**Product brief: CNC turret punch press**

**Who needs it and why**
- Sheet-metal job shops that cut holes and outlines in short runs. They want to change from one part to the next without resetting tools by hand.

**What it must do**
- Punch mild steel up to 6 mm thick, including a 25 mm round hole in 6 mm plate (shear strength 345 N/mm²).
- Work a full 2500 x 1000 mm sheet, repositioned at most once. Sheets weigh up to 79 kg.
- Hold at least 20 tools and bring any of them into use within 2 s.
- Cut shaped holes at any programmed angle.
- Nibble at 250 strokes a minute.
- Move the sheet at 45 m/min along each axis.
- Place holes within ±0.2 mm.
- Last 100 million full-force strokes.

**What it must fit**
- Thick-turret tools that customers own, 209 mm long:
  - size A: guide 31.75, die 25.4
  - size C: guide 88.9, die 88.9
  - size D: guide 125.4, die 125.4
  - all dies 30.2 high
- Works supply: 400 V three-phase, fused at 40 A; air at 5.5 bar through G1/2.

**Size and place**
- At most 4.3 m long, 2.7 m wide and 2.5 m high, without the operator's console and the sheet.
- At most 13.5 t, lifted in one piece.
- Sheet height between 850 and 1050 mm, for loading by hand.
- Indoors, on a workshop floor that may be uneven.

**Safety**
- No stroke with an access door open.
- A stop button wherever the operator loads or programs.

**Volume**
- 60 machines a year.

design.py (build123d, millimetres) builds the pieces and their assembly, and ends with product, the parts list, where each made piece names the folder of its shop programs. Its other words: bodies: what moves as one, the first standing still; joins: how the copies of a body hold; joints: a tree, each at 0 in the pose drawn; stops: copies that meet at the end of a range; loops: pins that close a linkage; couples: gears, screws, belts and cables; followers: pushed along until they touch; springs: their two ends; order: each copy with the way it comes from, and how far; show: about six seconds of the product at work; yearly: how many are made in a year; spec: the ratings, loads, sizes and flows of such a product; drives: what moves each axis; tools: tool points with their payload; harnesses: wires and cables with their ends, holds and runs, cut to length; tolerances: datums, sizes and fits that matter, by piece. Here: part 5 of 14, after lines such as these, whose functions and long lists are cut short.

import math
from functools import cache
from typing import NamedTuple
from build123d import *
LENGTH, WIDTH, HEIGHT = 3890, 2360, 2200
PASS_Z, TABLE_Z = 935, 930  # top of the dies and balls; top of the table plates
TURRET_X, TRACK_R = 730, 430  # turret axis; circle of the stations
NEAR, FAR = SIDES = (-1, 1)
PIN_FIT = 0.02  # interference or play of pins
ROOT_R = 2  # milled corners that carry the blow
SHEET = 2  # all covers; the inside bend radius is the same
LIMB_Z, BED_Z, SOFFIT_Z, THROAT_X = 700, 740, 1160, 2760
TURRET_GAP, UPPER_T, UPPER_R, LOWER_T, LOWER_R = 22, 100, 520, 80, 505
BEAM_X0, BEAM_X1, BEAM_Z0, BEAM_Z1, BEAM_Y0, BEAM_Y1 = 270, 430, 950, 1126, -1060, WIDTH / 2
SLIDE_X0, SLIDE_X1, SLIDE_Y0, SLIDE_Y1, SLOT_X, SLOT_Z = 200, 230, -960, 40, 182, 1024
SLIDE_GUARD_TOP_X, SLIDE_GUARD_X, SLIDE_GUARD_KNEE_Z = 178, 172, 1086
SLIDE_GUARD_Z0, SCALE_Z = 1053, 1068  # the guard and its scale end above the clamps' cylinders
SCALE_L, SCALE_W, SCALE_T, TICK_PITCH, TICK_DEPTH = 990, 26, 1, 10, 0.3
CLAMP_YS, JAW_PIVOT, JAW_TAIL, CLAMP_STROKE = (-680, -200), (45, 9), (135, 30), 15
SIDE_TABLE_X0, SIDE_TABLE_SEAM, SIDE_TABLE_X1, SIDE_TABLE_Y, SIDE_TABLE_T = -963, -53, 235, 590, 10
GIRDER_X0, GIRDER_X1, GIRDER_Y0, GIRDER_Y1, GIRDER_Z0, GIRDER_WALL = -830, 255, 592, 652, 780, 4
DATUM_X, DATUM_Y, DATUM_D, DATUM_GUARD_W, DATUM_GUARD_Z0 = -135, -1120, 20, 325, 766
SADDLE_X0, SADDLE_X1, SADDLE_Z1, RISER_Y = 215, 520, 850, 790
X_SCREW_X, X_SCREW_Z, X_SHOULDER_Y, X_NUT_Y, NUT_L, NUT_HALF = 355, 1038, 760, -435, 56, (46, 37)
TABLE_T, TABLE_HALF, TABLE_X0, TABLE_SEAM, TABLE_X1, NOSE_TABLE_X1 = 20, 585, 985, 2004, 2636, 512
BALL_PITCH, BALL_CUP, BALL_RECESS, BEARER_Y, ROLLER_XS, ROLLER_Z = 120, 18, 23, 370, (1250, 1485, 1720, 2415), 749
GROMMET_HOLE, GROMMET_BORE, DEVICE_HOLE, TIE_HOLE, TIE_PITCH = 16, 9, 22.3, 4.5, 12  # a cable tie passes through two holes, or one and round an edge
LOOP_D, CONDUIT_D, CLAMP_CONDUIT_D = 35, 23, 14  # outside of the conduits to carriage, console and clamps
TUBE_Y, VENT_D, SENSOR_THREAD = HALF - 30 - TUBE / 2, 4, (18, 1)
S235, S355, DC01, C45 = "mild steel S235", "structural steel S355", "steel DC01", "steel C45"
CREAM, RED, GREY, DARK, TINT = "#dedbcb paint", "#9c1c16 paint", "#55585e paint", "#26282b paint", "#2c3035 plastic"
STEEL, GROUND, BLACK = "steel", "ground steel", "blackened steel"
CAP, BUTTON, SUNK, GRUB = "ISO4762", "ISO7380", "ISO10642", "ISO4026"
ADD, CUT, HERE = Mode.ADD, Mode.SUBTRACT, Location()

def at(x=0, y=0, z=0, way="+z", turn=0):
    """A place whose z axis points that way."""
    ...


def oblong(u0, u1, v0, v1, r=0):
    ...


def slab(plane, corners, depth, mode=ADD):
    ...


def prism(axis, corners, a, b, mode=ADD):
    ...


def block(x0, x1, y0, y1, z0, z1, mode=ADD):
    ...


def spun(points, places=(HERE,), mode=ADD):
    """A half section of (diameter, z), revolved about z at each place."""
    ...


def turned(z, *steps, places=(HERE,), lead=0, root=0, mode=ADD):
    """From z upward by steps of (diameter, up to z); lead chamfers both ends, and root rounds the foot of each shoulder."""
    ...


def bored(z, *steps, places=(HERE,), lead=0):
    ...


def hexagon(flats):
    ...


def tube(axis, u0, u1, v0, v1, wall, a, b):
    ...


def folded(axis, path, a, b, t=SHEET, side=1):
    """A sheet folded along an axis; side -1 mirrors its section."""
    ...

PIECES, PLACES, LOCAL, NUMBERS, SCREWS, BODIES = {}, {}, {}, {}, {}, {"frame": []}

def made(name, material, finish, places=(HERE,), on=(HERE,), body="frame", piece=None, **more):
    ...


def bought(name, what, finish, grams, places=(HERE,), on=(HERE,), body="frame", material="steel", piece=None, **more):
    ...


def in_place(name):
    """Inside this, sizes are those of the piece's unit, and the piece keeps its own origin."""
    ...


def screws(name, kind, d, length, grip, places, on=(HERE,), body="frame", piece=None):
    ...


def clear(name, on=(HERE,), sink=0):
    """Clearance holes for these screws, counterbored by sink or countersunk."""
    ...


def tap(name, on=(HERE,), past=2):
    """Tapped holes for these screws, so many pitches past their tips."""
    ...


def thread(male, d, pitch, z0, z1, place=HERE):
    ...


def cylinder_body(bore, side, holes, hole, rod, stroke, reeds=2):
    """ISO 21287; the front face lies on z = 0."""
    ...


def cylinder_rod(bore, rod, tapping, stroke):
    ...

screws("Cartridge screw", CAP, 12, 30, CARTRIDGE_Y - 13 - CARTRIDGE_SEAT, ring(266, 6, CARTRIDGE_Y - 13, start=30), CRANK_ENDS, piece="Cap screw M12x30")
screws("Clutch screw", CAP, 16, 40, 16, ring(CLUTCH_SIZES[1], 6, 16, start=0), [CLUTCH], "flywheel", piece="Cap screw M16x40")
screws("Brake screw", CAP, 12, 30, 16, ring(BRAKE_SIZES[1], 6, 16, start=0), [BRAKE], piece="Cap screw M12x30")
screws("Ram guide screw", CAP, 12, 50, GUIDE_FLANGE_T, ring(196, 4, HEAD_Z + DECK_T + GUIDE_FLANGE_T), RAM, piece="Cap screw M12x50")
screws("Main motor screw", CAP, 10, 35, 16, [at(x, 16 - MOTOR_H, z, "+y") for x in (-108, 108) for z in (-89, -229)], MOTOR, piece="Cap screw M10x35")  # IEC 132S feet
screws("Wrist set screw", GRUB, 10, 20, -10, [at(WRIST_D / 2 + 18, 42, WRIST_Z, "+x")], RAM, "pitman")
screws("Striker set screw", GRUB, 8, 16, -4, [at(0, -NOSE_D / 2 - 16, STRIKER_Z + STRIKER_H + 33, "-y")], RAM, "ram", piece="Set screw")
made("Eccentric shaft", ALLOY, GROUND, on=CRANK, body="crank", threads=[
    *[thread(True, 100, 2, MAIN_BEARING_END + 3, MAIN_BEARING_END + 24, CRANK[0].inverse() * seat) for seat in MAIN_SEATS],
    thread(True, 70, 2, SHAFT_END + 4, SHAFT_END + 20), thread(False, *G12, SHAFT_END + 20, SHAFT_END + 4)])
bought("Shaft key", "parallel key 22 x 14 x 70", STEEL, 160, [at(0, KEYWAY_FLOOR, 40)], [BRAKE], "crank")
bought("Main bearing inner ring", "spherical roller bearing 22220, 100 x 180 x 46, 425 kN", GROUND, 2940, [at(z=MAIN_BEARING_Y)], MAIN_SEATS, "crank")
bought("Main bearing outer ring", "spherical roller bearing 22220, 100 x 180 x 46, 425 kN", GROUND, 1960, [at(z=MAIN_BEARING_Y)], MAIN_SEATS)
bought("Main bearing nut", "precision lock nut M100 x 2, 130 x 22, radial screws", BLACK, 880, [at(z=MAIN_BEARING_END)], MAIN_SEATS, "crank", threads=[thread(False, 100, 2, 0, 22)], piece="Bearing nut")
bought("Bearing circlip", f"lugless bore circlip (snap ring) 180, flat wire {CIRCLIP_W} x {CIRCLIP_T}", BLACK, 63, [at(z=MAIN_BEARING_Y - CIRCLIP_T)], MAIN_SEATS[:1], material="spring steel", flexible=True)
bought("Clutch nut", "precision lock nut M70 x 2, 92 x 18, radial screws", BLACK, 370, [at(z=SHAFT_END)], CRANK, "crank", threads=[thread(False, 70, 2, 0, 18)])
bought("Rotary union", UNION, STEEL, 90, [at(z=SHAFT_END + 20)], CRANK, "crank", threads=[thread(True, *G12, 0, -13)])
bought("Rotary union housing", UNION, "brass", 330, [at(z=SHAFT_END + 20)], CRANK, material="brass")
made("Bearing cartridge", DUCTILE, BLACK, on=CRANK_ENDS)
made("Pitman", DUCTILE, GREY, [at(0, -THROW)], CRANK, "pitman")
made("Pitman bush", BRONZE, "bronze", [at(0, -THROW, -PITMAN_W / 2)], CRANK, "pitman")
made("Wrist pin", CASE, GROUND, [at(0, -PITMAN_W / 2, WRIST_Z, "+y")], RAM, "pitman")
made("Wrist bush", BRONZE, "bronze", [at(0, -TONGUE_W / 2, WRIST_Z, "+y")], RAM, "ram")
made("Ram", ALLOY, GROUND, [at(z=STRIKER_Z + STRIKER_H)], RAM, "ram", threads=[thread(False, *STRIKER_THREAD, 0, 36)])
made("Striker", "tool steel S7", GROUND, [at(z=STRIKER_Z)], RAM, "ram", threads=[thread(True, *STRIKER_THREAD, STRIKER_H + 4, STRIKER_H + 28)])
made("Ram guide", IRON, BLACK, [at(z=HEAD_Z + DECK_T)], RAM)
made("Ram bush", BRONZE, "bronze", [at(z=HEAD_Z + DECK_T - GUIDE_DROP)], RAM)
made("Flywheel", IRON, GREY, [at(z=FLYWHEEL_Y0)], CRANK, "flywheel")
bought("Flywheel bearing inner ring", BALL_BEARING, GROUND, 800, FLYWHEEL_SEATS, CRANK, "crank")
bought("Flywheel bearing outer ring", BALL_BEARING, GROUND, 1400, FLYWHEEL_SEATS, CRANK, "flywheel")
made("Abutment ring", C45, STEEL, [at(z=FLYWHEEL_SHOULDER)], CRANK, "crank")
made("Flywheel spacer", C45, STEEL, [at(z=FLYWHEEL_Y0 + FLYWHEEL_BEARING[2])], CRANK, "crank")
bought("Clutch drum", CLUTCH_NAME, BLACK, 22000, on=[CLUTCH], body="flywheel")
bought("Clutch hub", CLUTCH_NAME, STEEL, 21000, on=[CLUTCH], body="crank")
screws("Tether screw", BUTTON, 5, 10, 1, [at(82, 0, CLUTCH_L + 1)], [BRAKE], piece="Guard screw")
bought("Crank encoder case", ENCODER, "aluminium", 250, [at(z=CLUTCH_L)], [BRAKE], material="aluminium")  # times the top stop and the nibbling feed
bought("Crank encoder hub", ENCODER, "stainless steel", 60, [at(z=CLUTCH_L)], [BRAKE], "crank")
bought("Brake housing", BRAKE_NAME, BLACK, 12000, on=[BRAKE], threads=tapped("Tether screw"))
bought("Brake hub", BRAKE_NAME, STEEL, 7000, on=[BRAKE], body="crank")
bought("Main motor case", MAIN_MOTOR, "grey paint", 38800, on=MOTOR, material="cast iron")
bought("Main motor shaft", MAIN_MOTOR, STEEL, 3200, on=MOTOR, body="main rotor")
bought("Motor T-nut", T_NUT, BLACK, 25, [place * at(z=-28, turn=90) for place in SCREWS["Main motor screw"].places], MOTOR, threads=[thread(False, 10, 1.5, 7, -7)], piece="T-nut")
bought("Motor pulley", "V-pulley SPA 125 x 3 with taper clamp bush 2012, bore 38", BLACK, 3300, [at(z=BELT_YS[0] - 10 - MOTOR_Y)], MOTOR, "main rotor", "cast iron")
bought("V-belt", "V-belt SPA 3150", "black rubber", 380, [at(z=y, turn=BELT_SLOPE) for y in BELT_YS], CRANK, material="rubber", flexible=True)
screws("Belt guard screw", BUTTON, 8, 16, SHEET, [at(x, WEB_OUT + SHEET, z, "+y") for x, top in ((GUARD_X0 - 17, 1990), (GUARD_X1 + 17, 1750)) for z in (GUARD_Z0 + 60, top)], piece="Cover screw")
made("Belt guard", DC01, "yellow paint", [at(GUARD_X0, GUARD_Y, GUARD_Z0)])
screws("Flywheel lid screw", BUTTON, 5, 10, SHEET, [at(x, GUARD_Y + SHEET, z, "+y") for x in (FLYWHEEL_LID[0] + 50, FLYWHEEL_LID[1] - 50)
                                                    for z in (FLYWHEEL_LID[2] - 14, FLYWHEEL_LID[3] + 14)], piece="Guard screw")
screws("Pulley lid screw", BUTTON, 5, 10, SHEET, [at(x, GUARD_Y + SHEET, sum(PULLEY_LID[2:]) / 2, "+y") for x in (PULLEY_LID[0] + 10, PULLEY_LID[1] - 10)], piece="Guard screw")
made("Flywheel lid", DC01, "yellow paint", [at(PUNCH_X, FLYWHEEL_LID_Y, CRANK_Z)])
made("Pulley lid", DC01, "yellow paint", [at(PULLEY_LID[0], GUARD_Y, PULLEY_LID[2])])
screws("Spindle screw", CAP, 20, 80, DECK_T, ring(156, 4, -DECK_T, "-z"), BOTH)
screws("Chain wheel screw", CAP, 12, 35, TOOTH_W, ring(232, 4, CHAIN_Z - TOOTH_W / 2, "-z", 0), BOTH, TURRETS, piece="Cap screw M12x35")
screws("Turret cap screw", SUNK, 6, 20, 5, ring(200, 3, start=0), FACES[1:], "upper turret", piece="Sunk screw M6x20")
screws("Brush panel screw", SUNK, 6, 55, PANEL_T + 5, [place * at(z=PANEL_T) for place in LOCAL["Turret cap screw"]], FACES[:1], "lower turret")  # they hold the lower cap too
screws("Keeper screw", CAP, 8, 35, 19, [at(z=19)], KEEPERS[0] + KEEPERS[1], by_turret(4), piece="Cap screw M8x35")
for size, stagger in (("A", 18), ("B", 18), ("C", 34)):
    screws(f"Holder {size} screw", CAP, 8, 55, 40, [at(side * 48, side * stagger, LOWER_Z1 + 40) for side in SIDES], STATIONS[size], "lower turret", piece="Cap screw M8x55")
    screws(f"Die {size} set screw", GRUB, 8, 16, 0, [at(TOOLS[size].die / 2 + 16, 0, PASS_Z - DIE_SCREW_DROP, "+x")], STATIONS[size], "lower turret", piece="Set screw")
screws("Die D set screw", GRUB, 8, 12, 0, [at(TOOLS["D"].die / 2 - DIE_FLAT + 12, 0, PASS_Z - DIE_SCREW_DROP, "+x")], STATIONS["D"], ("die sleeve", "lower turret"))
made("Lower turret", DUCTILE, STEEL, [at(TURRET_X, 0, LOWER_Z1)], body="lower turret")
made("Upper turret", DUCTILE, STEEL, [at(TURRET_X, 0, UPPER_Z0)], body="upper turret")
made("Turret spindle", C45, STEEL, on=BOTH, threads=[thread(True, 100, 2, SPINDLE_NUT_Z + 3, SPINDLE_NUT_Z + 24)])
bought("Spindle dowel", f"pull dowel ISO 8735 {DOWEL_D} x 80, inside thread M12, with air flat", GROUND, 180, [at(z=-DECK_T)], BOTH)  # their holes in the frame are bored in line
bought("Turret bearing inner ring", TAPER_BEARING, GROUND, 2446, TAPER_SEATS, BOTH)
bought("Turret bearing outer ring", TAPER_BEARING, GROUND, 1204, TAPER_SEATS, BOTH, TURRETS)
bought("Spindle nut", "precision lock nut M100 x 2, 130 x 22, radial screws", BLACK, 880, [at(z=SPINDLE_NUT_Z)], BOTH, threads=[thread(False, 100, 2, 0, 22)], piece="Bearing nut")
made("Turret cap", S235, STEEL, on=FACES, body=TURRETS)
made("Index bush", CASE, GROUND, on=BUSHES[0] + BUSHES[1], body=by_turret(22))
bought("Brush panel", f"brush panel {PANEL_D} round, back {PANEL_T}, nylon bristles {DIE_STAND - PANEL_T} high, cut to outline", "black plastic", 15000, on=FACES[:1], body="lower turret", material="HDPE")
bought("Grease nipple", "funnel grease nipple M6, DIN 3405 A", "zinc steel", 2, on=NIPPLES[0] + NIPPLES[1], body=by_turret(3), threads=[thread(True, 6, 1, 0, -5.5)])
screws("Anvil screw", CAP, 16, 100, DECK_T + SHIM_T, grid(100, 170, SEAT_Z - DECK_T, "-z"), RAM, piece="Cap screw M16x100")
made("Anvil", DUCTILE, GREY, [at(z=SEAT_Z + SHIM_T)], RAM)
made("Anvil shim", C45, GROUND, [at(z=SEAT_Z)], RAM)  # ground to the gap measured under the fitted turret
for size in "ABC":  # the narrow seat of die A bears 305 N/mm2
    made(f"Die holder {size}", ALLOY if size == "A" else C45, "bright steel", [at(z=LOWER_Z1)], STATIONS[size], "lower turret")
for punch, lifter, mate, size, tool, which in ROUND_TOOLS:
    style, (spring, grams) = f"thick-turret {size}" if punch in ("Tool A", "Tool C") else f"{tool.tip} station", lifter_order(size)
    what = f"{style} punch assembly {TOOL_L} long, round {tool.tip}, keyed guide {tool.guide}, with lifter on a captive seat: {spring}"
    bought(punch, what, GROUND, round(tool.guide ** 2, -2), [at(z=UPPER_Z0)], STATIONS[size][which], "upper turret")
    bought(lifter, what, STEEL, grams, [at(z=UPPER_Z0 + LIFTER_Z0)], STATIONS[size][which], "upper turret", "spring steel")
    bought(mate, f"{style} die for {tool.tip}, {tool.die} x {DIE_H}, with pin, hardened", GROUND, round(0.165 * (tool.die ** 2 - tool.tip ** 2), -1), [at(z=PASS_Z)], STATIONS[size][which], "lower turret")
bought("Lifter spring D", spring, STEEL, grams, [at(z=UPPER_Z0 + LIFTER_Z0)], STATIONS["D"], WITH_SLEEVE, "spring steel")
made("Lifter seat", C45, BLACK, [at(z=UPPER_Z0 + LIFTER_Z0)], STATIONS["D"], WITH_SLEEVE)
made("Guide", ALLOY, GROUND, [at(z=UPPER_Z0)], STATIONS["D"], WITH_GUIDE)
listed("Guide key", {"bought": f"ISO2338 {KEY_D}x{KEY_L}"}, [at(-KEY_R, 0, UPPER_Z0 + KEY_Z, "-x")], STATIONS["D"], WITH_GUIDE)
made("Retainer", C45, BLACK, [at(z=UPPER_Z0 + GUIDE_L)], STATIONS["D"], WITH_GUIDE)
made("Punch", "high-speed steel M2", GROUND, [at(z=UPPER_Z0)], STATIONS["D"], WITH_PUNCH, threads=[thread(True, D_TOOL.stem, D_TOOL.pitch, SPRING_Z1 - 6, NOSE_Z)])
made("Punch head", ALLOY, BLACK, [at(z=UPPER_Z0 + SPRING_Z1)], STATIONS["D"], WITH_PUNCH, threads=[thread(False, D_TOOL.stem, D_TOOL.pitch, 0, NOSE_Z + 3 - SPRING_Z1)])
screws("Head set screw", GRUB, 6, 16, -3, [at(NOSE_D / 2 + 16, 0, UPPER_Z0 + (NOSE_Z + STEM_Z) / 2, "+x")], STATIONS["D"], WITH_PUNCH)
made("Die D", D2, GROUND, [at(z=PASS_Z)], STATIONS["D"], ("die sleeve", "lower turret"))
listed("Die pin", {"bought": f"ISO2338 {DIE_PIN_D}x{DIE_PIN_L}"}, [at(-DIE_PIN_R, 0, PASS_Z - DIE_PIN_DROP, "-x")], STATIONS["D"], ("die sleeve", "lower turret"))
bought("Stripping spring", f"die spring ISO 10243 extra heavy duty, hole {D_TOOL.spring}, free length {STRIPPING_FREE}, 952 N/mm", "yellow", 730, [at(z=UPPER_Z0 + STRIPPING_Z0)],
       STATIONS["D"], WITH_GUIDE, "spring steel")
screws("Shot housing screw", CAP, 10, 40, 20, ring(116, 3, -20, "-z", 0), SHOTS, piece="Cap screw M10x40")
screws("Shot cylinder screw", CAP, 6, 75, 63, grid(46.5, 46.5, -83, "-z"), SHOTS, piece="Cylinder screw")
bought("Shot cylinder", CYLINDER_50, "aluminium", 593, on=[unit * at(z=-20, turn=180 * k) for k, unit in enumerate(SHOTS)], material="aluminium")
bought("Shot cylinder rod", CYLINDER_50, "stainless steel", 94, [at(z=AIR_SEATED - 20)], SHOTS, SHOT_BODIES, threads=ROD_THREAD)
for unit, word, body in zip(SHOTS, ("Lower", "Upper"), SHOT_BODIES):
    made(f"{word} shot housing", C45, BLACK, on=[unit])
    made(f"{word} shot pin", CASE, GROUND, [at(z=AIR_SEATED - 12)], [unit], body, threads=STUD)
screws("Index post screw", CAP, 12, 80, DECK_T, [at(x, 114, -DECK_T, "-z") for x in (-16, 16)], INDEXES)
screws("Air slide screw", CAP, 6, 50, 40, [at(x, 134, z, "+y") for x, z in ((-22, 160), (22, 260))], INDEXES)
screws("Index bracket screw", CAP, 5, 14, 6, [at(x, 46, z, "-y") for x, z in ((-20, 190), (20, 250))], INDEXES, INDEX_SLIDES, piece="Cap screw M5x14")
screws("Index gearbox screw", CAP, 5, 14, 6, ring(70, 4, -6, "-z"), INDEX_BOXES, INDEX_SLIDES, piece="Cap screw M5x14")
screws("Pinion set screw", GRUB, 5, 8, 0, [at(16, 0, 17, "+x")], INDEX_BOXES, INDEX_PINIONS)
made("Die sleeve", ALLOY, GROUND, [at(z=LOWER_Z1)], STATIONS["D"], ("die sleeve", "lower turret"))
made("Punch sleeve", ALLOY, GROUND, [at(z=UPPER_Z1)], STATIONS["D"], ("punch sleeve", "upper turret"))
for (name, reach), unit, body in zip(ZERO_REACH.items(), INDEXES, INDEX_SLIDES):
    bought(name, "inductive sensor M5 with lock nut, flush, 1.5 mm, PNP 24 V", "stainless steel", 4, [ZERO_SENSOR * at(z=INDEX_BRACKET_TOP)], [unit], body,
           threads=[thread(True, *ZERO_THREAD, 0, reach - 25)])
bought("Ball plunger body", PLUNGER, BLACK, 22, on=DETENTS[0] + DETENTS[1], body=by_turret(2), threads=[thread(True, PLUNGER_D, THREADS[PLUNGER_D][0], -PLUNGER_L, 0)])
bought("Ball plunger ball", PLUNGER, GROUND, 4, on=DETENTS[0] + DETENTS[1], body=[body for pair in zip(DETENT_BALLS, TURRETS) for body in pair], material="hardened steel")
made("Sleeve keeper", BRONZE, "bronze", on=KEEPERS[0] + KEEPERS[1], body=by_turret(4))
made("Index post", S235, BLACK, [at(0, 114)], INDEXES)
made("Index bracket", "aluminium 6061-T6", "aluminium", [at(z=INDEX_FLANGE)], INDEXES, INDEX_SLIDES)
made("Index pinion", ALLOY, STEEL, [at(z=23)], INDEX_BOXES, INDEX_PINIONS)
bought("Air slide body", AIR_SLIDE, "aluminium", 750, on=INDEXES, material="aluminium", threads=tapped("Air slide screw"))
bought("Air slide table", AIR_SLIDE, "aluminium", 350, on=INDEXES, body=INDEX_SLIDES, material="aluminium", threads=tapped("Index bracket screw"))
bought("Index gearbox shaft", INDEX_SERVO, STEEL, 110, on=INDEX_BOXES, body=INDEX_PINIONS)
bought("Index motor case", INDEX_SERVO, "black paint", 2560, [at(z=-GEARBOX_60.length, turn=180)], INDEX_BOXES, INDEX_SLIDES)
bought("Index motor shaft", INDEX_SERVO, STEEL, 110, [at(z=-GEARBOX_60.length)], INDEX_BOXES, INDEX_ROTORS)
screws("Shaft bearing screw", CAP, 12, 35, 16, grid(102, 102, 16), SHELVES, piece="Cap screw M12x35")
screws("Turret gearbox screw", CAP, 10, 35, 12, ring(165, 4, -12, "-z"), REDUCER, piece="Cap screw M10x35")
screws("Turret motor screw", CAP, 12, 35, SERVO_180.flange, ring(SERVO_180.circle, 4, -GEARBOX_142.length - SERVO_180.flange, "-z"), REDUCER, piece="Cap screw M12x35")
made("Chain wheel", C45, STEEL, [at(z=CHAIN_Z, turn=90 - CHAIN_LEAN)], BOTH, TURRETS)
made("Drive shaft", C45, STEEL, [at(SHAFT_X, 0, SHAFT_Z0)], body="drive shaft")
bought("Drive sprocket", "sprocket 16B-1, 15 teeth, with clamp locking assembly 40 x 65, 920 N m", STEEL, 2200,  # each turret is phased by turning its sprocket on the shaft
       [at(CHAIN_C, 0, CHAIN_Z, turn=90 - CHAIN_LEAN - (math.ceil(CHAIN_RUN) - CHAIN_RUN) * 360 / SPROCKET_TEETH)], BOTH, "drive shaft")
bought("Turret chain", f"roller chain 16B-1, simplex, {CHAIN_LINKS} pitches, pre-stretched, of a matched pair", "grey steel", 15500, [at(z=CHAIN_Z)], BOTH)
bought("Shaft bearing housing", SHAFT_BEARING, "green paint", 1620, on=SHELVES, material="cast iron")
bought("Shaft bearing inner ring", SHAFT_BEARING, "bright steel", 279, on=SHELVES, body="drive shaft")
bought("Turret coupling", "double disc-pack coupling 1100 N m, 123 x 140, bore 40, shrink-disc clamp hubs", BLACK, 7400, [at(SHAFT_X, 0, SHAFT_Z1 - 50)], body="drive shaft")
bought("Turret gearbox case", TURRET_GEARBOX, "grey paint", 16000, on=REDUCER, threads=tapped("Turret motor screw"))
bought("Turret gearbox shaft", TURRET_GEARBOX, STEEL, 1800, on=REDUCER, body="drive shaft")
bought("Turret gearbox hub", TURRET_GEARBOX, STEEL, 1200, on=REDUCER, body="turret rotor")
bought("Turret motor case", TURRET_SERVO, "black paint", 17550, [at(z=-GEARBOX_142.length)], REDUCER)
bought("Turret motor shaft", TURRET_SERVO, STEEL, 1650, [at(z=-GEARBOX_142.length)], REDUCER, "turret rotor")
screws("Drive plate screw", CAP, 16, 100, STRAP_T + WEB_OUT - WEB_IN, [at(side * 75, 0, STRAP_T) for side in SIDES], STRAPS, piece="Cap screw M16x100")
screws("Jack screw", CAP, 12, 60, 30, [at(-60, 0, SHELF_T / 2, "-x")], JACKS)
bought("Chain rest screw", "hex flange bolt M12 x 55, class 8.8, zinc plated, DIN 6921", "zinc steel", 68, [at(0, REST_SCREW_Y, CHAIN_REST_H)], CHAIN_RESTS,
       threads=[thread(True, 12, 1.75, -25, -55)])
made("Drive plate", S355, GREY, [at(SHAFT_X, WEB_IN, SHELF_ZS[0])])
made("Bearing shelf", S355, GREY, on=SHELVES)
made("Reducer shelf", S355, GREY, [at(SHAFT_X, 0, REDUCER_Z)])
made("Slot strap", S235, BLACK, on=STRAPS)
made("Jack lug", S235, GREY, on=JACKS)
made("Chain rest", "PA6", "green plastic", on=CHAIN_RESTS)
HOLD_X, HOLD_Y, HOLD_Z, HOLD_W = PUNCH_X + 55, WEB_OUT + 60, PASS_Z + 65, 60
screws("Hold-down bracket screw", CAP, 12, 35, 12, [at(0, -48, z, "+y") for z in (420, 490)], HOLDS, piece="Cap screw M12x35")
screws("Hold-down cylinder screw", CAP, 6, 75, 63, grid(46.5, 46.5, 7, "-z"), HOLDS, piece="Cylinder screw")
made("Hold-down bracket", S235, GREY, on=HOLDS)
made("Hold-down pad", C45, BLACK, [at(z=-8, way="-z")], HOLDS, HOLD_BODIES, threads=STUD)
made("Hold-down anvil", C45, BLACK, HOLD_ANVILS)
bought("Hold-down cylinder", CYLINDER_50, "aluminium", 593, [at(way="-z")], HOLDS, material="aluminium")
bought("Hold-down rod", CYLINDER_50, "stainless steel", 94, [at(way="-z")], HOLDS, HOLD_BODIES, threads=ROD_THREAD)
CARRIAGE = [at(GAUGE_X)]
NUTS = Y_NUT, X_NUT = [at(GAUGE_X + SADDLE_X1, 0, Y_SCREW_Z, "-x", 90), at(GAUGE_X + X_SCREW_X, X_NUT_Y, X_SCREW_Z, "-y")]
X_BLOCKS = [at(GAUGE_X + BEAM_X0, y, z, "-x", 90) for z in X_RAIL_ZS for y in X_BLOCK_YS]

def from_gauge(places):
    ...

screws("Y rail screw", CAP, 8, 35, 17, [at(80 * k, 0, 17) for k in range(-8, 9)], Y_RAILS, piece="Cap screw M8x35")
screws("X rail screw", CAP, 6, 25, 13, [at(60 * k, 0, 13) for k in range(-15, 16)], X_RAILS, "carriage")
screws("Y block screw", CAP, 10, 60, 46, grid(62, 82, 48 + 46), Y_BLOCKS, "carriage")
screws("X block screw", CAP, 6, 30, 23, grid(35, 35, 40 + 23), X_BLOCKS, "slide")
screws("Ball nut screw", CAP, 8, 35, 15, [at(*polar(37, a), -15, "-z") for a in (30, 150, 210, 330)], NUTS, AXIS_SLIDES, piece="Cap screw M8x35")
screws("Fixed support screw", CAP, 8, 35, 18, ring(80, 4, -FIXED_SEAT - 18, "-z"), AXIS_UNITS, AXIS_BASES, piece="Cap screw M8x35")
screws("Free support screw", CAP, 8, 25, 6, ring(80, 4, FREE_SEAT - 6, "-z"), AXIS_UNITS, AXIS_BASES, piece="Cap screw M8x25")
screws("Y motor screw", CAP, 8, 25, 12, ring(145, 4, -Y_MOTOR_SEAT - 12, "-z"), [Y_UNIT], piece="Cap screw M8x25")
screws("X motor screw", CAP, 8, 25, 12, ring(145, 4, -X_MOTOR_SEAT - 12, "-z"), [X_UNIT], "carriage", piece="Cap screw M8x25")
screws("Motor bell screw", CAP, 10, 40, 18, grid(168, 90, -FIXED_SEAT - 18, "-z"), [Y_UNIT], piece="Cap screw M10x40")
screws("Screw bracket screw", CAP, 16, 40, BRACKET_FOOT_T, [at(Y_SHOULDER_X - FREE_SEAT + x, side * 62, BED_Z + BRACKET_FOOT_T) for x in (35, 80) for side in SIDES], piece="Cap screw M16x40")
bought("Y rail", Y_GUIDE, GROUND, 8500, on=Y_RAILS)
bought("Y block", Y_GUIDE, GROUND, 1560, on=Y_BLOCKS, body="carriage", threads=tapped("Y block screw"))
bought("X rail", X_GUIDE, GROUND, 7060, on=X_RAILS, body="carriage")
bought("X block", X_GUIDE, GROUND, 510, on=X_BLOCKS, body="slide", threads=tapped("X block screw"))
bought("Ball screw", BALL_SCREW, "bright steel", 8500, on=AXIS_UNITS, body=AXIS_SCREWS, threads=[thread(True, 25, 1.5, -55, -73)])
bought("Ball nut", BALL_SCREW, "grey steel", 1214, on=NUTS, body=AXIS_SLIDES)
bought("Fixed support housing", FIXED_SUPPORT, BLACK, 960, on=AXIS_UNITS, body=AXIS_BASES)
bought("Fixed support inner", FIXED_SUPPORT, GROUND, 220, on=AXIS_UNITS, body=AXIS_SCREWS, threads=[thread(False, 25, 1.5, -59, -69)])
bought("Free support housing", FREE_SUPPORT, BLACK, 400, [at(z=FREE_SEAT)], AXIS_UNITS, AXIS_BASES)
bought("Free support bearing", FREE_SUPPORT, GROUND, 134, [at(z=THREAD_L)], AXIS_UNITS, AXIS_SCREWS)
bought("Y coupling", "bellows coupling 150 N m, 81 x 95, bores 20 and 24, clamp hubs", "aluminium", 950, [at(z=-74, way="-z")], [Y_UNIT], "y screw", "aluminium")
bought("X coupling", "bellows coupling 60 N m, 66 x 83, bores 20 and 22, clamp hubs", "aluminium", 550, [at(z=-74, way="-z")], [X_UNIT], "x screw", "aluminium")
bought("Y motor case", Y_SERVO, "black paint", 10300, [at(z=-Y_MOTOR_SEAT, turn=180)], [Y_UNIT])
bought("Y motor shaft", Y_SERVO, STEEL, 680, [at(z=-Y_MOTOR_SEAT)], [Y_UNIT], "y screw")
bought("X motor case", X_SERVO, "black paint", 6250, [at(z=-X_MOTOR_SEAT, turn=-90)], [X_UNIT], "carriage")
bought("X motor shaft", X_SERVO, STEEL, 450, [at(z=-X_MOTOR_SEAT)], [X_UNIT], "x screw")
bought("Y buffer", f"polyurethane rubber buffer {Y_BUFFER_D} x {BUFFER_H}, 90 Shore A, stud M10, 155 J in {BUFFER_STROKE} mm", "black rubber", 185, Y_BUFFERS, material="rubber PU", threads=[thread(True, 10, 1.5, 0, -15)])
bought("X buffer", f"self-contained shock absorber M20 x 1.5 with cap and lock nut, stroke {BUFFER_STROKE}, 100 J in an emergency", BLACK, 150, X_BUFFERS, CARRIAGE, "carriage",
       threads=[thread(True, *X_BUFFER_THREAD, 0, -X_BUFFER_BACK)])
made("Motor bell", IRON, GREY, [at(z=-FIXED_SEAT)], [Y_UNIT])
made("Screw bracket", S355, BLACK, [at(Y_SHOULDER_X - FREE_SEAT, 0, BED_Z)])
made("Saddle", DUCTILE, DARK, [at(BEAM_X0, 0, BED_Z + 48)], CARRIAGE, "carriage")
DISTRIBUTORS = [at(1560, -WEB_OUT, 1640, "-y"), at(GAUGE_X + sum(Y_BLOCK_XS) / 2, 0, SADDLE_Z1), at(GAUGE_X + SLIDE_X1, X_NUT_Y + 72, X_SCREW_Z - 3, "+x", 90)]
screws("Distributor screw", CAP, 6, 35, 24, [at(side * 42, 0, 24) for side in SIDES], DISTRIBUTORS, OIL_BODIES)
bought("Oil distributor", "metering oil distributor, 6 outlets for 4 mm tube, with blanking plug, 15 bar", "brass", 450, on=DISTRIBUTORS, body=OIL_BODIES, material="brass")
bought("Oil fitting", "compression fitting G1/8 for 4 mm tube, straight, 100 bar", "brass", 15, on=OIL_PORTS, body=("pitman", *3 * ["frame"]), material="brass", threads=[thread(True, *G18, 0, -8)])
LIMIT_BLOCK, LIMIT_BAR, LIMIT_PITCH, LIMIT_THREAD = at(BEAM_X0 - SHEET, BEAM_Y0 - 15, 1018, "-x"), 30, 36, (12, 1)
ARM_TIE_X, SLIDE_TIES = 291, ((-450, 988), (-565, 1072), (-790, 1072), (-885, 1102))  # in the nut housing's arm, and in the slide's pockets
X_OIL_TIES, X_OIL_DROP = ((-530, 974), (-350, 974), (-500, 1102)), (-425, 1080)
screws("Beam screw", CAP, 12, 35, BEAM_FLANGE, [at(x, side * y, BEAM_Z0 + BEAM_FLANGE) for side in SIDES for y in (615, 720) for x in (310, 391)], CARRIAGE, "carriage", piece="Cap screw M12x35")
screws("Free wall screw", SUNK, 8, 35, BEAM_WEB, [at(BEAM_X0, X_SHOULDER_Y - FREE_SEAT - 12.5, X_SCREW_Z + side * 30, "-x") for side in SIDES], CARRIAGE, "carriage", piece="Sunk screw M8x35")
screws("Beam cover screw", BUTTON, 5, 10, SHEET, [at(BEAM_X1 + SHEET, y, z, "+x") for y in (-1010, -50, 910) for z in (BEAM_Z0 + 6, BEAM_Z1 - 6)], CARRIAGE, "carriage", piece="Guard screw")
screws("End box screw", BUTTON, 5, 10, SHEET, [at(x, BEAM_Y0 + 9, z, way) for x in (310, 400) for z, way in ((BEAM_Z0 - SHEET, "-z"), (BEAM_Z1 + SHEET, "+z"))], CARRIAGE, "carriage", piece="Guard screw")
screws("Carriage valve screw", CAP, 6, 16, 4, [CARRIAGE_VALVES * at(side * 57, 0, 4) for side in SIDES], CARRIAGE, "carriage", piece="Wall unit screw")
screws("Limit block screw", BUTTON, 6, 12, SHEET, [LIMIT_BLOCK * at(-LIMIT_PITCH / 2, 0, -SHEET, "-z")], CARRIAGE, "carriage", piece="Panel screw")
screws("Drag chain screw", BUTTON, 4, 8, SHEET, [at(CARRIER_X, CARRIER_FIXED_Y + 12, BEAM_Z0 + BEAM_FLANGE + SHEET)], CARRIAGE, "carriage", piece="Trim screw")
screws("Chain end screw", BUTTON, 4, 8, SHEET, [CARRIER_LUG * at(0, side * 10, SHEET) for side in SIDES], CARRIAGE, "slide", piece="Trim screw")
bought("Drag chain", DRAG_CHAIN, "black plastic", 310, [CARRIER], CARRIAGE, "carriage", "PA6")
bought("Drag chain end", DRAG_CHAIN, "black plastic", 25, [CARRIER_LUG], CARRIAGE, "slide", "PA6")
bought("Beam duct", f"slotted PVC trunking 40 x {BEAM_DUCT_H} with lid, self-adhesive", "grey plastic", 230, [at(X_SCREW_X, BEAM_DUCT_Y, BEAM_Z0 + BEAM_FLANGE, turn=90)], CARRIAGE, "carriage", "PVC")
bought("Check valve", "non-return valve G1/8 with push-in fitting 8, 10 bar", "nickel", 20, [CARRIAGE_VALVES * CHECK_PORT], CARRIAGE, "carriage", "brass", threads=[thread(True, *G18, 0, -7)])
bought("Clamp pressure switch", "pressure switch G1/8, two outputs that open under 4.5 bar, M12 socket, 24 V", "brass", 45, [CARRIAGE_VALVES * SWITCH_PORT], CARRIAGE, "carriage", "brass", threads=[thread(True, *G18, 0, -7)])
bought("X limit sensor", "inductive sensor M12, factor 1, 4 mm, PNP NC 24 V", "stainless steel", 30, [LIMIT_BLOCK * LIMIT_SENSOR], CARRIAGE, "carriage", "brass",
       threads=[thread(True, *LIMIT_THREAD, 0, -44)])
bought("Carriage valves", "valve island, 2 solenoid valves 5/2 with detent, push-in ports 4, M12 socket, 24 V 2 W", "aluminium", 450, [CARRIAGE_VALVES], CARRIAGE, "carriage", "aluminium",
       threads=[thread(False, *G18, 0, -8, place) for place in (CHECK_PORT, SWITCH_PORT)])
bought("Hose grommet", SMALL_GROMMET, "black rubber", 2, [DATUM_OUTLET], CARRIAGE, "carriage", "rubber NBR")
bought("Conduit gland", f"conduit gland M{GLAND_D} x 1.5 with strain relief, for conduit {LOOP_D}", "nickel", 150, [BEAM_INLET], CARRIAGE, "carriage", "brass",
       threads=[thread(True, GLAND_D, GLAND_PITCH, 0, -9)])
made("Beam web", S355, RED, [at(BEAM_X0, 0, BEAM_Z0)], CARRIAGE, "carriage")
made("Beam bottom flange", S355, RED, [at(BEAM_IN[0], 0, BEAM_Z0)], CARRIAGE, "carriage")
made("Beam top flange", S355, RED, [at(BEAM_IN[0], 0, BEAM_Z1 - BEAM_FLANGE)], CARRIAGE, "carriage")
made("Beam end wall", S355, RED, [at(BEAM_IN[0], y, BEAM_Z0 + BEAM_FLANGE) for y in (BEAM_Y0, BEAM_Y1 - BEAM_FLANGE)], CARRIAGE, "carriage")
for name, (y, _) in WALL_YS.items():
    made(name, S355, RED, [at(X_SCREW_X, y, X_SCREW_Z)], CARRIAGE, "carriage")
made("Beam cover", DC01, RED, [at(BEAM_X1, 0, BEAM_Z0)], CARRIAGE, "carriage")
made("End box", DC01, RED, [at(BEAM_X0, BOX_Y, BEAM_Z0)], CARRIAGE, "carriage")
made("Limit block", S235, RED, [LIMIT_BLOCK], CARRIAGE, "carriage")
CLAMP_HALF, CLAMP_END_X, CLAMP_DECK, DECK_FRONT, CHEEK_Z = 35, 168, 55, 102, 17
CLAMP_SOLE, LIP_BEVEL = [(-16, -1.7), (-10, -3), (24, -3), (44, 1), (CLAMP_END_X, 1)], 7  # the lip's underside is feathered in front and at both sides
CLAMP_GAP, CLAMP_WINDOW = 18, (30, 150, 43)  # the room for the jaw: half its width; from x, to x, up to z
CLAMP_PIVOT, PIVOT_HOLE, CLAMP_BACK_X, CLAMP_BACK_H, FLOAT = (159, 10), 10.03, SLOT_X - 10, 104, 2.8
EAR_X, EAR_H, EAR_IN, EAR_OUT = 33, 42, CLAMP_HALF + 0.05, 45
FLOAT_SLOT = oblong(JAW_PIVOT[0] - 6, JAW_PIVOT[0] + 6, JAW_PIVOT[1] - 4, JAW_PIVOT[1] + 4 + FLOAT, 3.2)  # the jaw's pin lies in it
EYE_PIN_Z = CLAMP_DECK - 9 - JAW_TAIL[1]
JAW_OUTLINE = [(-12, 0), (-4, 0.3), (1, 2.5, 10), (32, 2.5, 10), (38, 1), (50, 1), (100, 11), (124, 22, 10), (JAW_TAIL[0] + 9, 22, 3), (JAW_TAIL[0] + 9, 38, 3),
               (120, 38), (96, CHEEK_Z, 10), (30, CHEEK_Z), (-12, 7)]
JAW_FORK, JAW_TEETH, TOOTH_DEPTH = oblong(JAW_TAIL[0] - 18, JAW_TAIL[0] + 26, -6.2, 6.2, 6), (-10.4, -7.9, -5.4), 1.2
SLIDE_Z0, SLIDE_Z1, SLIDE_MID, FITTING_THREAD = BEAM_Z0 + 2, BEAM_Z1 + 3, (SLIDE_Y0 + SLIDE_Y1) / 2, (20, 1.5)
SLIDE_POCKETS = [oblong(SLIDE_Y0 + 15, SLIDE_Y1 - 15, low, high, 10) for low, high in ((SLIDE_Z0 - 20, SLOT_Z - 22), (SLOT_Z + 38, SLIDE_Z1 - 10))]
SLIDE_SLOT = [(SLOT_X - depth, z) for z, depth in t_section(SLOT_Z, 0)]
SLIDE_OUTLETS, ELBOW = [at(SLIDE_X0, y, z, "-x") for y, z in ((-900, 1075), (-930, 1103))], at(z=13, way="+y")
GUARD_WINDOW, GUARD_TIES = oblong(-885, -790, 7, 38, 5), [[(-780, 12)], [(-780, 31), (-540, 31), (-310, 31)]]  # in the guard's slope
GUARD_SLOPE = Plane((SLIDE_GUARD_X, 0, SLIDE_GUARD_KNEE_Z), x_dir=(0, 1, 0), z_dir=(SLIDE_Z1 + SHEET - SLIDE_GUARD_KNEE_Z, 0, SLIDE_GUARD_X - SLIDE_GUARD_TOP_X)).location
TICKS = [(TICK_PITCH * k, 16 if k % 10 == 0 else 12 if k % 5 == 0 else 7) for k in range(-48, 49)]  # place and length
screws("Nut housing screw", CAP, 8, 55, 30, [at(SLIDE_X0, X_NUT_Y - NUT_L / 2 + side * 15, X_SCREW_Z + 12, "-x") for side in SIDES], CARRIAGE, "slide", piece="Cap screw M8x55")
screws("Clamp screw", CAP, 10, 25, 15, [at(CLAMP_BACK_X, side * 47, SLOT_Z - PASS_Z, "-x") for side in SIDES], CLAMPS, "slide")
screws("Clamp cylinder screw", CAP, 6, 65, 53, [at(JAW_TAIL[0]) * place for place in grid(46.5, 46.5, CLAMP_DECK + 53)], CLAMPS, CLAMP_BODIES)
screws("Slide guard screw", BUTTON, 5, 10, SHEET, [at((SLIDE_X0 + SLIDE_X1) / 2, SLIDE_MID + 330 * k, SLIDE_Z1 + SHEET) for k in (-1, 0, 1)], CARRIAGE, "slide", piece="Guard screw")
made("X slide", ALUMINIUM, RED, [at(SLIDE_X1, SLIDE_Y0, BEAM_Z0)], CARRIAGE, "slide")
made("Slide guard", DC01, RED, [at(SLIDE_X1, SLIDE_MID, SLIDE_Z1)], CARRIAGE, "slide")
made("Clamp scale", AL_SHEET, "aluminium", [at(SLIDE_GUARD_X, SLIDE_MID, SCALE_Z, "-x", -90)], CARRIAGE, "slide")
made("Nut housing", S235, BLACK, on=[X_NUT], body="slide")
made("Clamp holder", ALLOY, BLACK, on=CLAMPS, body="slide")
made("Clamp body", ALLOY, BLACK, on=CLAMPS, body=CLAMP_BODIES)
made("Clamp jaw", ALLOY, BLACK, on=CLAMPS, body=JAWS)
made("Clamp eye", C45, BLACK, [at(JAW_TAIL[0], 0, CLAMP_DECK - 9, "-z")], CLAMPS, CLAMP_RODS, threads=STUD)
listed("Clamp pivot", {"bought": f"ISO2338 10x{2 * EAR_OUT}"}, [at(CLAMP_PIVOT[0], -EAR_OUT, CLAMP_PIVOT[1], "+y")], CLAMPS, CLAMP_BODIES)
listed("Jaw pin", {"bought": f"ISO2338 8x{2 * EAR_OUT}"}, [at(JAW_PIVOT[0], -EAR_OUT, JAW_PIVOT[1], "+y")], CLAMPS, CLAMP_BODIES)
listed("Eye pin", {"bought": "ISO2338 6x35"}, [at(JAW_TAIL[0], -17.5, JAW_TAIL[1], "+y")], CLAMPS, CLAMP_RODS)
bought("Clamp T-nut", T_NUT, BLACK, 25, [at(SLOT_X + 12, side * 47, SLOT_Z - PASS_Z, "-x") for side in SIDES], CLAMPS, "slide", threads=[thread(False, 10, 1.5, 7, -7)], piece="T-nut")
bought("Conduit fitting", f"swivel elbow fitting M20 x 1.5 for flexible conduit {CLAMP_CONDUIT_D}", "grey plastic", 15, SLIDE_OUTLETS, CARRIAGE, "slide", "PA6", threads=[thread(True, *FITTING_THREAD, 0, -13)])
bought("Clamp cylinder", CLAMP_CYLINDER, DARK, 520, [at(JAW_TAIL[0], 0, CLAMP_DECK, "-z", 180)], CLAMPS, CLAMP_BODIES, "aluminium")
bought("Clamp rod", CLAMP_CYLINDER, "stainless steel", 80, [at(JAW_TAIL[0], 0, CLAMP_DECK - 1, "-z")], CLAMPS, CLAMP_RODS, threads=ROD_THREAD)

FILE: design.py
def make_x_slide():
    with BuildPart() as p, in_place("X slide"):
        block(SLOT_X, SLIDE_X1, SLIDE_Y0, SLIDE_Y1, SLIDE_Z0, SLIDE_Z1)
        for pocket in SLIDE_POCKETS:
            prism("x", pocket, SLOT_X, SLIDE_X0, CUT)
        prism("y", SLIDE_SLOT, SLIDE_Y0, SLIDE_Y1, CUT)  # T-slot 12
        clear("X block screw", from_gauge(X_BLOCKS), sink=10)
        clear("Nut housing screw", sink=20)
        tap("Slide guard screw")
        bored(SLIDE_X0, (TIE_HOLE, SLIDE_X1), places=[at(0, y, z + side * TIE_PITCH / 2, "+x") for y, z in SLIDE_TIES + X_OIL_TIES for side in SIDES])
        bored(SLIDE_X0, (TIE_HOLE, SLIDE_X1), places=[at(0, X_OIL_DROP[0] + side * TIE_PITCH / 2, X_OIL_DROP[1], "+x") for side in SIDES])
        tap("Distributor screw", from_gauge(DISTRIBUTORS))
        bored(SLIDE_X0 - SLIDE_X1, (FITTING_THREAD[0], 0), places=SLIDE_OUTLETS)
    return p.part


def make_slide_guard():
    """The clamps' conduits leave through its window and lie along its face, clear of the head."""
    top = SLIDE_Z1 + SHEET
    with BuildPart() as p, in_place("Slide guard"):
        folded("y", [(SLIDE_X1, top), (SLIDE_GUARD_TOP_X, top), (SLIDE_GUARD_X, SLIDE_GUARD_KNEE_Z), (SLIDE_GUARD_X, SLIDE_GUARD_Z0)], SLIDE_Y0, SLIDE_Y1)
        slab(Plane(GUARD_SLOPE), GUARD_WINDOW, SHEET, CUT)
        for y, v in GUARD_TIES[0] + GUARD_TIES[1]:  # slots for the ties
            for side in SIDES:
                slab(Plane(GUARD_SLOPE), oblong(y - 4, y + 4, v + side * 4 - 1.5, v + side * 4 + 1.5), SHEET, CUT)
        clear("Slide guard screw")
    return p.part


def make_clamp_scale():
    """The clamps are set along the slide by this."""
    with BuildPart() as p:
        add(pane(SCALE_L, SCALE_W, SCALE_T))
        with BuildSketch(Plane.XY.offset(SCALE_T)):
            for x, length in TICKS:
                with Locations((x, -SCALE_W / 2)):
                    Rectangle(TICK_DEPTH, length, align=(Align.CENTER, Align.MIN))
        extrude(amount=-TICK_DEPTH, mode=CUT)
    return p.part


def make_conduit_fitting():
    with BuildPart() as p:
        turned(-13, (FITTING_THREAD[0], 13), lead=1)
        prism("z", hexagon(23), 0, 3)
        turned(-12, (21, 26), places=[ELBOW], lead=1)
        bored(-13, (15, 13))
        bored(-8.5, (16, 14), (CLAMP_CONDUIT_D, 26), places=[ELBOW])
    return p.part


def make_nut_housing():
    arm, (u, v) = SLIDE_X1 - X_SCREW_X, NUT_HALF
    with BuildPart() as p:
        prism("z", [(arm, -24), (-u, -24, 12), (-u, -v), (u, -v), (u, v), (-u, v), (-u, 24, 12), (arm, 24)], 0, NUT_L)
        bored(0, (58, NUT_L), lead=0.5)
        bored(-v, (TIE_HOLE, v), places=[at(ARM_TIE_X - X_SCREW_X, 0, NUT_L - 7, "+y")])
        tap("Ball nut screw")
        for name in ("Nut housing screw", "Chain end screw"):
            tap(name, [X_NUT.inverse() * CARRIAGE[0]])
    return p.part


def clamp_window():
    """The room for the jaw and the cylinder's rod."""
    x0, x1, top = CLAMP_WINDOW
    with BuildPart() as p:
        prism("z", oblong(x0, x1, -CLAMP_GAP, CLAMP_GAP, 2), -4, top)
        fillet(p.edges().group_by(Axis.Z)[-1], 1.5)
        turned(top, (24, CLAMP_DECK), places=[at(JAW_TAIL[0])])
    return p.part


def clamp_casting(stock=0):
    """Lower jaw, two cheeks whose front faces gauge the sheet, and the cylinder's deck."""
    (nose, edge), (_, sole), half = *CLAMP_SOLE[:2], CLAMP_HALF + stock
    with BuildPart() as p:
        prism("y", [*CLAMP_SOLE, (CLAMP_END_X, CLAMP_DECK), (DECK_FRONT, CLAMP_DECK), (DECK_FRONT, CHEEK_Z, 6), (-stock, CHEEK_Z), (-stock, 0), (nose, 0)], -half, half)
        for side in SIDES:
            prism("x", [(side * y, z) for y, z in ((CLAMP_HALF - LIP_BEVEL, sole), (half + 1, sole), (half + 1, edge), (CLAMP_HALF, edge))], nose, CLAMP_END_X, CUT)
        block(nose, CLAMP_WINDOW[0] + 10, -CLAMP_GAP, CLAMP_GAP, 0, CHEEK_Z, CUT)
        add(clamp_window(), mode=CUT)
    return p.part


def holder_casting(stock=0):
    """A back plate and two ears, which guide the clamp between them."""
    with BuildPart() as p:
        block(CLAMP_BACK_X, SLOT_X + stock, -60, 60, 1, CLAMP_BACK_H)
        for side in SIDES:
            prism("y", [(EAR_X, 1), (SLOT_X, 1), (SLOT_X, EAR_H), (DECK_FRONT + 10, 19.5, 20), (EAR_X, 19.5, 4)], side * (EAR_IN - stock), side * EAR_OUT)
        prism("z", oblong(CLAMP_END_X - 2, CLAMP_BACK_X, -EAR_IN - 1, EAR_IN + 1, ROOT_R), 1, CLAMP_BACK_H, CUT)  # run-out for the cutter
    return p.part


def make_clamp_holder():
    with BuildPart() as p:
        add(holder_casting())
        prism("y", FLOAT_SLOT, -EAR_OUT, EAR_OUT, CUT)
        bored(0, (PIVOT_HOLE, 2 * EAR_OUT), places=LOCAL["Clamp pivot"])
        clear("Clamp screw")
    return p.part


def make_clamp_body():
    with BuildPart() as p:
        add(clamp_casting())
        bored(-CLAMP_HALF, (8 - PIN_FIT, CLAMP_HALF), places=[at(JAW_PIVOT[0], 0, JAW_PIVOT[1], "+y")])
        bored(-CLAMP_HALF, (8, CLAMP_HALF), places=[at(JAW_TAIL[0], 0, JAW_TAIL[1], "+y")])  # the eye's pin is driven in through this
        bored(0, (10 - PIN_FIT, 2 * EAR_OUT), places=LOCAL["Clamp pivot"])
        tap("Clamp cylinder screw")
    return p.part


def make_clamp_jaw():
    (x, z), half = JAW_TAIL, CLAMP_GAP - 0.1
    with BuildPart() as p:
        prism("y", JAW_OUTLINE, -half, half)
        for tooth in JAW_TEETH:
            prism("y", [(tooth - TOOTH_DEPTH, 0), (tooth + TOOTH_DEPTH, 0), (tooth, TOOTH_DEPTH)], -half, half, CUT)
        prism("z", JAW_FORK, 0, 40, CUT)
        bored(-half, (8.05, half), places=[at(JAW_PIVOT[0], 0, JAW_PIVOT[1], "+y")])
        prism("y", oblong(x - 7, x + 4, z - 3.03, z + 3.03, 3), -half, half, CUT)
    return p.part


def eye_blank():
    with BuildPart() as p:
        turned(-14, (10, -3), (7.8, 0), (18, EYE_PIN_Z + 7), lead=1)
    return p.part


def make_clamp_eye():
    with BuildPart() as p:
        add(eye_blank())
        for side in SIDES:
            block(-10, 10, side * 6, side * 10, 3, EYE_PIN_Z + 7, CUT)
        bored(-10, (6 - PIN_FIT, 10), places=[at(z=EYE_PIN_Z, way="+y")])
    return p.part


def dowel(d, length):
    with BuildPart() as p:
        turned(0, (d, length), lead=0.5)
    return p.part


def make_clamp_pivot():
    return dowel(10, 2 * EAR_OUT)


def make_jaw_pin():
    return dowel(8, 2 * EAR_OUT)


def make_eye_pin():
    return dowel(6, 35)


def make_t_nut():
    with BuildPart() as p:
        block(-9, 9, -9, 9, -7, 0)
        block(-5.8, 5.8, -9, 9, 0, 7)
        bored(-7, (10, 7))
    return p.part


def make_clamp_cylinder():
    return cylinder_body(50, 65.5, 46.5, 6.8, 16, CLAMP_STROKE, 1)


def make_clamp_rod():
    return cylinder_rod(50, 16, 10, CLAMP_STROKE)


# ---- Tables. Ball transfers stand in staggered rows; those of the centre table, which the clamps ride over, are sprung.
def staggered(x0, x1, ys, keep=lambda x, y: True):
    return [at(x, y, TABLE_Z - 1.5) for row, y in enumerate(ys) for x in range(x0 + BALL_PITCH * (row % 2), x1, 2 * BALL_PITCH) if keep(x, y)]


def off_turret(x, y):
    return math.hypot(x - TURRET_X, y) > UPPER_R + 25


def ball_seats(places):
    bored(-TABLE_T, (BALL_CUP, 0), (BALL_RECESS, 2), places=places)


SIDE_UNDER, EDGE_Y = TABLE_Z - SIDE_TABLE_T, WIDTH / 2
SIDE_BALLS = [place for side in SIDES for place in staggered(SIDE_TABLE_X0 + 60, SIDE_TABLE_X1 - 100, [side * y for y in range(725, 1100, BALL_PITCH)], lambda x, y: abs(x - SIDE_TABLE_SEAM) > 30)]
FIXED_BALLS = staggered(70, 500, range(-480, 481, 2 * BALL_PITCH), off_turret)
SPRUNG_BALLS = staggered(1100, TABLE_SEAM - 30, range(-480, 481, BALL_PITCH), lambda x, y: off_turret(x, y) and math.hypot(x - HOLD_X, abs(y) - HOLD_Y) > HOLD_W)
CLAMP_SENSOR = at(2100, -100, TABLE_Z - TABLE_T, "-z")  # the slide runs the clamps past it, and the control keeps the punch off the places that it finds
BALL_TRANSFER = "ball transfer unit, steel ball 12, press-in cup 18"
RIB_XS, BEARER_Z, LEG_XS, RUNNER_RAMP = (-600, -240, 120), TABLE_Z - TABLE_T - 50, (1340, 2635), (30, 6)
screws("Girder screw", CAP, 16, 40, 15, [at(GIRDER_X1, side * y, z, "-x") for side in SIDES for y in (672, 766) for z in (805, 895)], CARRIAGE, "carriage", piece="Cap screw M16x40")
screws("Side table screw", SUNK, 8, 20, SIDE_TABLE_T, [at(x, side * y, TABLE_Z) for side in SIDES for y in (622, EDGE_Y - 15) for x in (-800, -100, -20, 200)], CARRIAGE, "carriage")
screws("Bearer screw", CAP, 12, 180, 156, [at(x, side * BEARER_Y, BED_Z + 156) for x in LEG_XS for side in SIDES])
screws("Centre table screw", SUNK, 8, 35, TABLE_T, [at(x, side * BEARER_Y, TABLE_Z) for x in (1170, 1980, 2050, 2570) for side in SIDES], piece="Sunk screw M8x35")
screws("Nose table screw", SUNK, 6, 30, TABLE_T + SHEET, [at(x, side * TUBE_Y, TABLE_Z) for x in (80, 400) for side in SIDES])
bought("Side ball transfer", BALL_TRANSFER, "zinc steel", 23, SIDE_BALLS, CARRIAGE, "carriage", piece="Ball transfer")
bought("Ball transfer", BALL_TRANSFER, "zinc steel", 23, FIXED_BALLS)
bought("Sprung ball transfer", f"spring-loaded {BALL_TRANSFER}, 100 N", "zinc steel", 30, SPRUNG_BALLS)
bought("Clamp sensor", "inductive sensor M12, short, flush, 4 mm, side lead 5 m, PNP 24 V", "stainless steel", 20, [CLAMP_SENSOR], material="brass", threads=[thread(True, *LIMIT_THREAD, 0, 0.5 - TABLE_T)])
for side, word in zip(SIDES, ("Near", "Far")):
    made(f"{word} side table", S235, STEEL, [at(SIDE_TABLE_X0, side * SIDE_TABLE_Y, TABLE_Z)], CARRIAGE, "carriage")
    made(f"{word} rear table", S235, STEEL, [at(SIDE_TABLE_SEAM, side * SIDE_TABLE_Y, TABLE_Z)], CARRIAGE, "carriage")
made("Table girder", S235, RED, [at(GIRDER_X0, side * (GIRDER_Y0 + GIRDER_Y1) / 2, GIRDER_Z0) for side in SIDES], CARRIAGE, "carriage")
made("Table runner", S235, CREAM, [at(GIRDER_X0, side * (GIRDER_Y0 + 16), GIRDER_Z0) for side in SIDES], CARRIAGE, "carriage")
made("Girder flange", S235, RED, [at(GIRDER_X1, side * GIRDER_Y0, 850, "+z" if side == NEAR else "-z") for side in SIDES], CARRIAGE, "carriage")
made("Table rib", S235, RED, [at(x, side * GIRDER_Y1, SIDE_UNDER, turn=90 - 90 * side) for side in SIDES for x in RIB_XS], CARRIAGE, "carriage")
made("Table edge bar", S235, RED, [at(SIDE_TABLE_X0, side * (EDGE_Y - 15), SIDE_UNDER) for side in SIDES], CARRIAGE, "carriage")
made("Table front bar", S235, RED, [at(SIDE_TABLE_X0, side * (GIRDER_Y1 + EDGE_Y - 30) / 2, SIDE_UNDER) for side in SIDES], CARRIAGE, "carriage")
made("Centre table", S235, STEEL, [at(TABLE_SEAM, 0, TABLE_Z)])
made("Throat table", S235, STEEL, [at(TABLE_SEAM, 0, TABLE_Z)])
made("Nose table", S235, STEEL, [at(z=TABLE_Z)])
made("Table bearer", S235, GREY, [at(LEG_XS[0], side * BEARER_Y, BEARER_Z) for side in SIDES])
made("Table leg", S235, GREY, [at(x, side * BEARER_Y, BED_Z) for x in LEG_XS for side in SIDES])


def ball_transfer(deep):
    with BuildPart() as p:
        spun([(0, -deep), (16, -deep), (18.08, 1 - deep), (18.08, 0), (22, 0), (22, 2), (13, 2.5), (0, 2.5)])
        with Locations((0, 0, 0.5)):
            Sphere(6)
    return p.part


def make_ball_transfer():
    return ball_transfer(9.5)


def make_sprung_ball_transfer():
    return ball_transfer(18)


def make_clamp_sensor():
    with BuildPart() as p:
        turned(0.5 - TABLE_T, (LIMIT_THREAD[0], 11), lead=0.5)
        prism("z", hexagon(17), 0, 4)  # its nut
    return p.part


def side_table(name, side, x0, x1):
    with BuildPart() as p, in_place(name):
        block(x0, x1, side * SIDE_TABLE_Y, side * EDGE_Y, SIDE_UNDER, TABLE_Z)
        prism("z", [(SIDE_TABLE_X0, side * SIDE_TABLE_Y), (GIRDER_X0, side * SIDE_TABLE_Y), (SIDE_TABLE_X0, side * GIRDER_Y1)], SIDE_UNDER, TABLE_Z, CUT)
        ball_seats(SIDE_BALLS)
        clear("Side table screw")
        bored(SIDE_UNDER, (DATUM_D + 1, TABLE_Z), places=[at(DATUM_X, DATUM_Y)])
        clear("Datum block screw", from_gauge(DATUM))
    return p.part


def make_near_side_table():
    return side_table("Near side table", NEAR, SIDE_TABLE_X0, SIDE_TABLE_SEAM - 1)


def make_far_side_table():
    return side_table("Far side table", FAR, SIDE_TABLE_X0, SIDE_TABLE_SEAM - 1)


def make_near_rear_table():
    return side_table("Near rear table", NEAR, SIDE_TABLE_SEAM + 1, SIDE_TABLE_X1)


def make_far_rear_table():
    return side_table("Far rear table", FAR, SIDE_TABLE_SEAM + 1, SIDE_TABLE_X1)


def make_table_girder():
    with BuildPart() as p, in_place("Table girder"):
        tube("x", -GIRDER_Y1, -GIRDER_Y0, GIRDER_Z0, SIDE_UNDER, GIRDER_WALL, GIRDER_X0, GIRDER_X1)
        tap("Side table screw")
    return p.part


def make_table_runner():
    with BuildPart() as p:
        length, drop, (run, rise) = GIRDER_X1 - GIRDER_X0, GIRDER_Z0 - ROLLER_Z - 15, RUNNER_RAMP
        prism("y", [(0, 0), (0, rise - drop), (run, -drop), (length - run, -drop), (length, rise - drop), (length, 0)], -10, 10)
    return p.part


def make_girder_flange():
    with BuildPart() as p, in_place("Girder flange"):
        block(GIRDER_X1, BEAM_X0, -RISER_Y, -GIRDER_Y0, GIRDER_Z0, SIDE_UNDER)
        clear("Girder screw")
    return p.part


def make_table_rib():
    reach = EDGE_Y - 30 - GIRDER_Y1
    with BuildPart() as p:
        prism("x", [(0, -110), (reach, -20), (reach, 0), (0, 0)], -4, 4)
    return p.part


def make_table_edge_bar():
    with BuildPart() as p, in_place("Table edge bar"):
        block(SIDE_TABLE_X0, SIDE_TABLE_X1, -EDGE_Y, 30 - EDGE_Y, SIDE_UNDER - 20, SIDE_UNDER)
        tap("Side table screw")
        tap("Datum guard screw", past=20)
    return p.part


def make_table_front_bar():
    half = (EDGE_Y - 30 - GIRDER_Y1) / 2
    with BuildPart() as p:
        block(0, 30, -half, half, -20, 0)
    return p.part
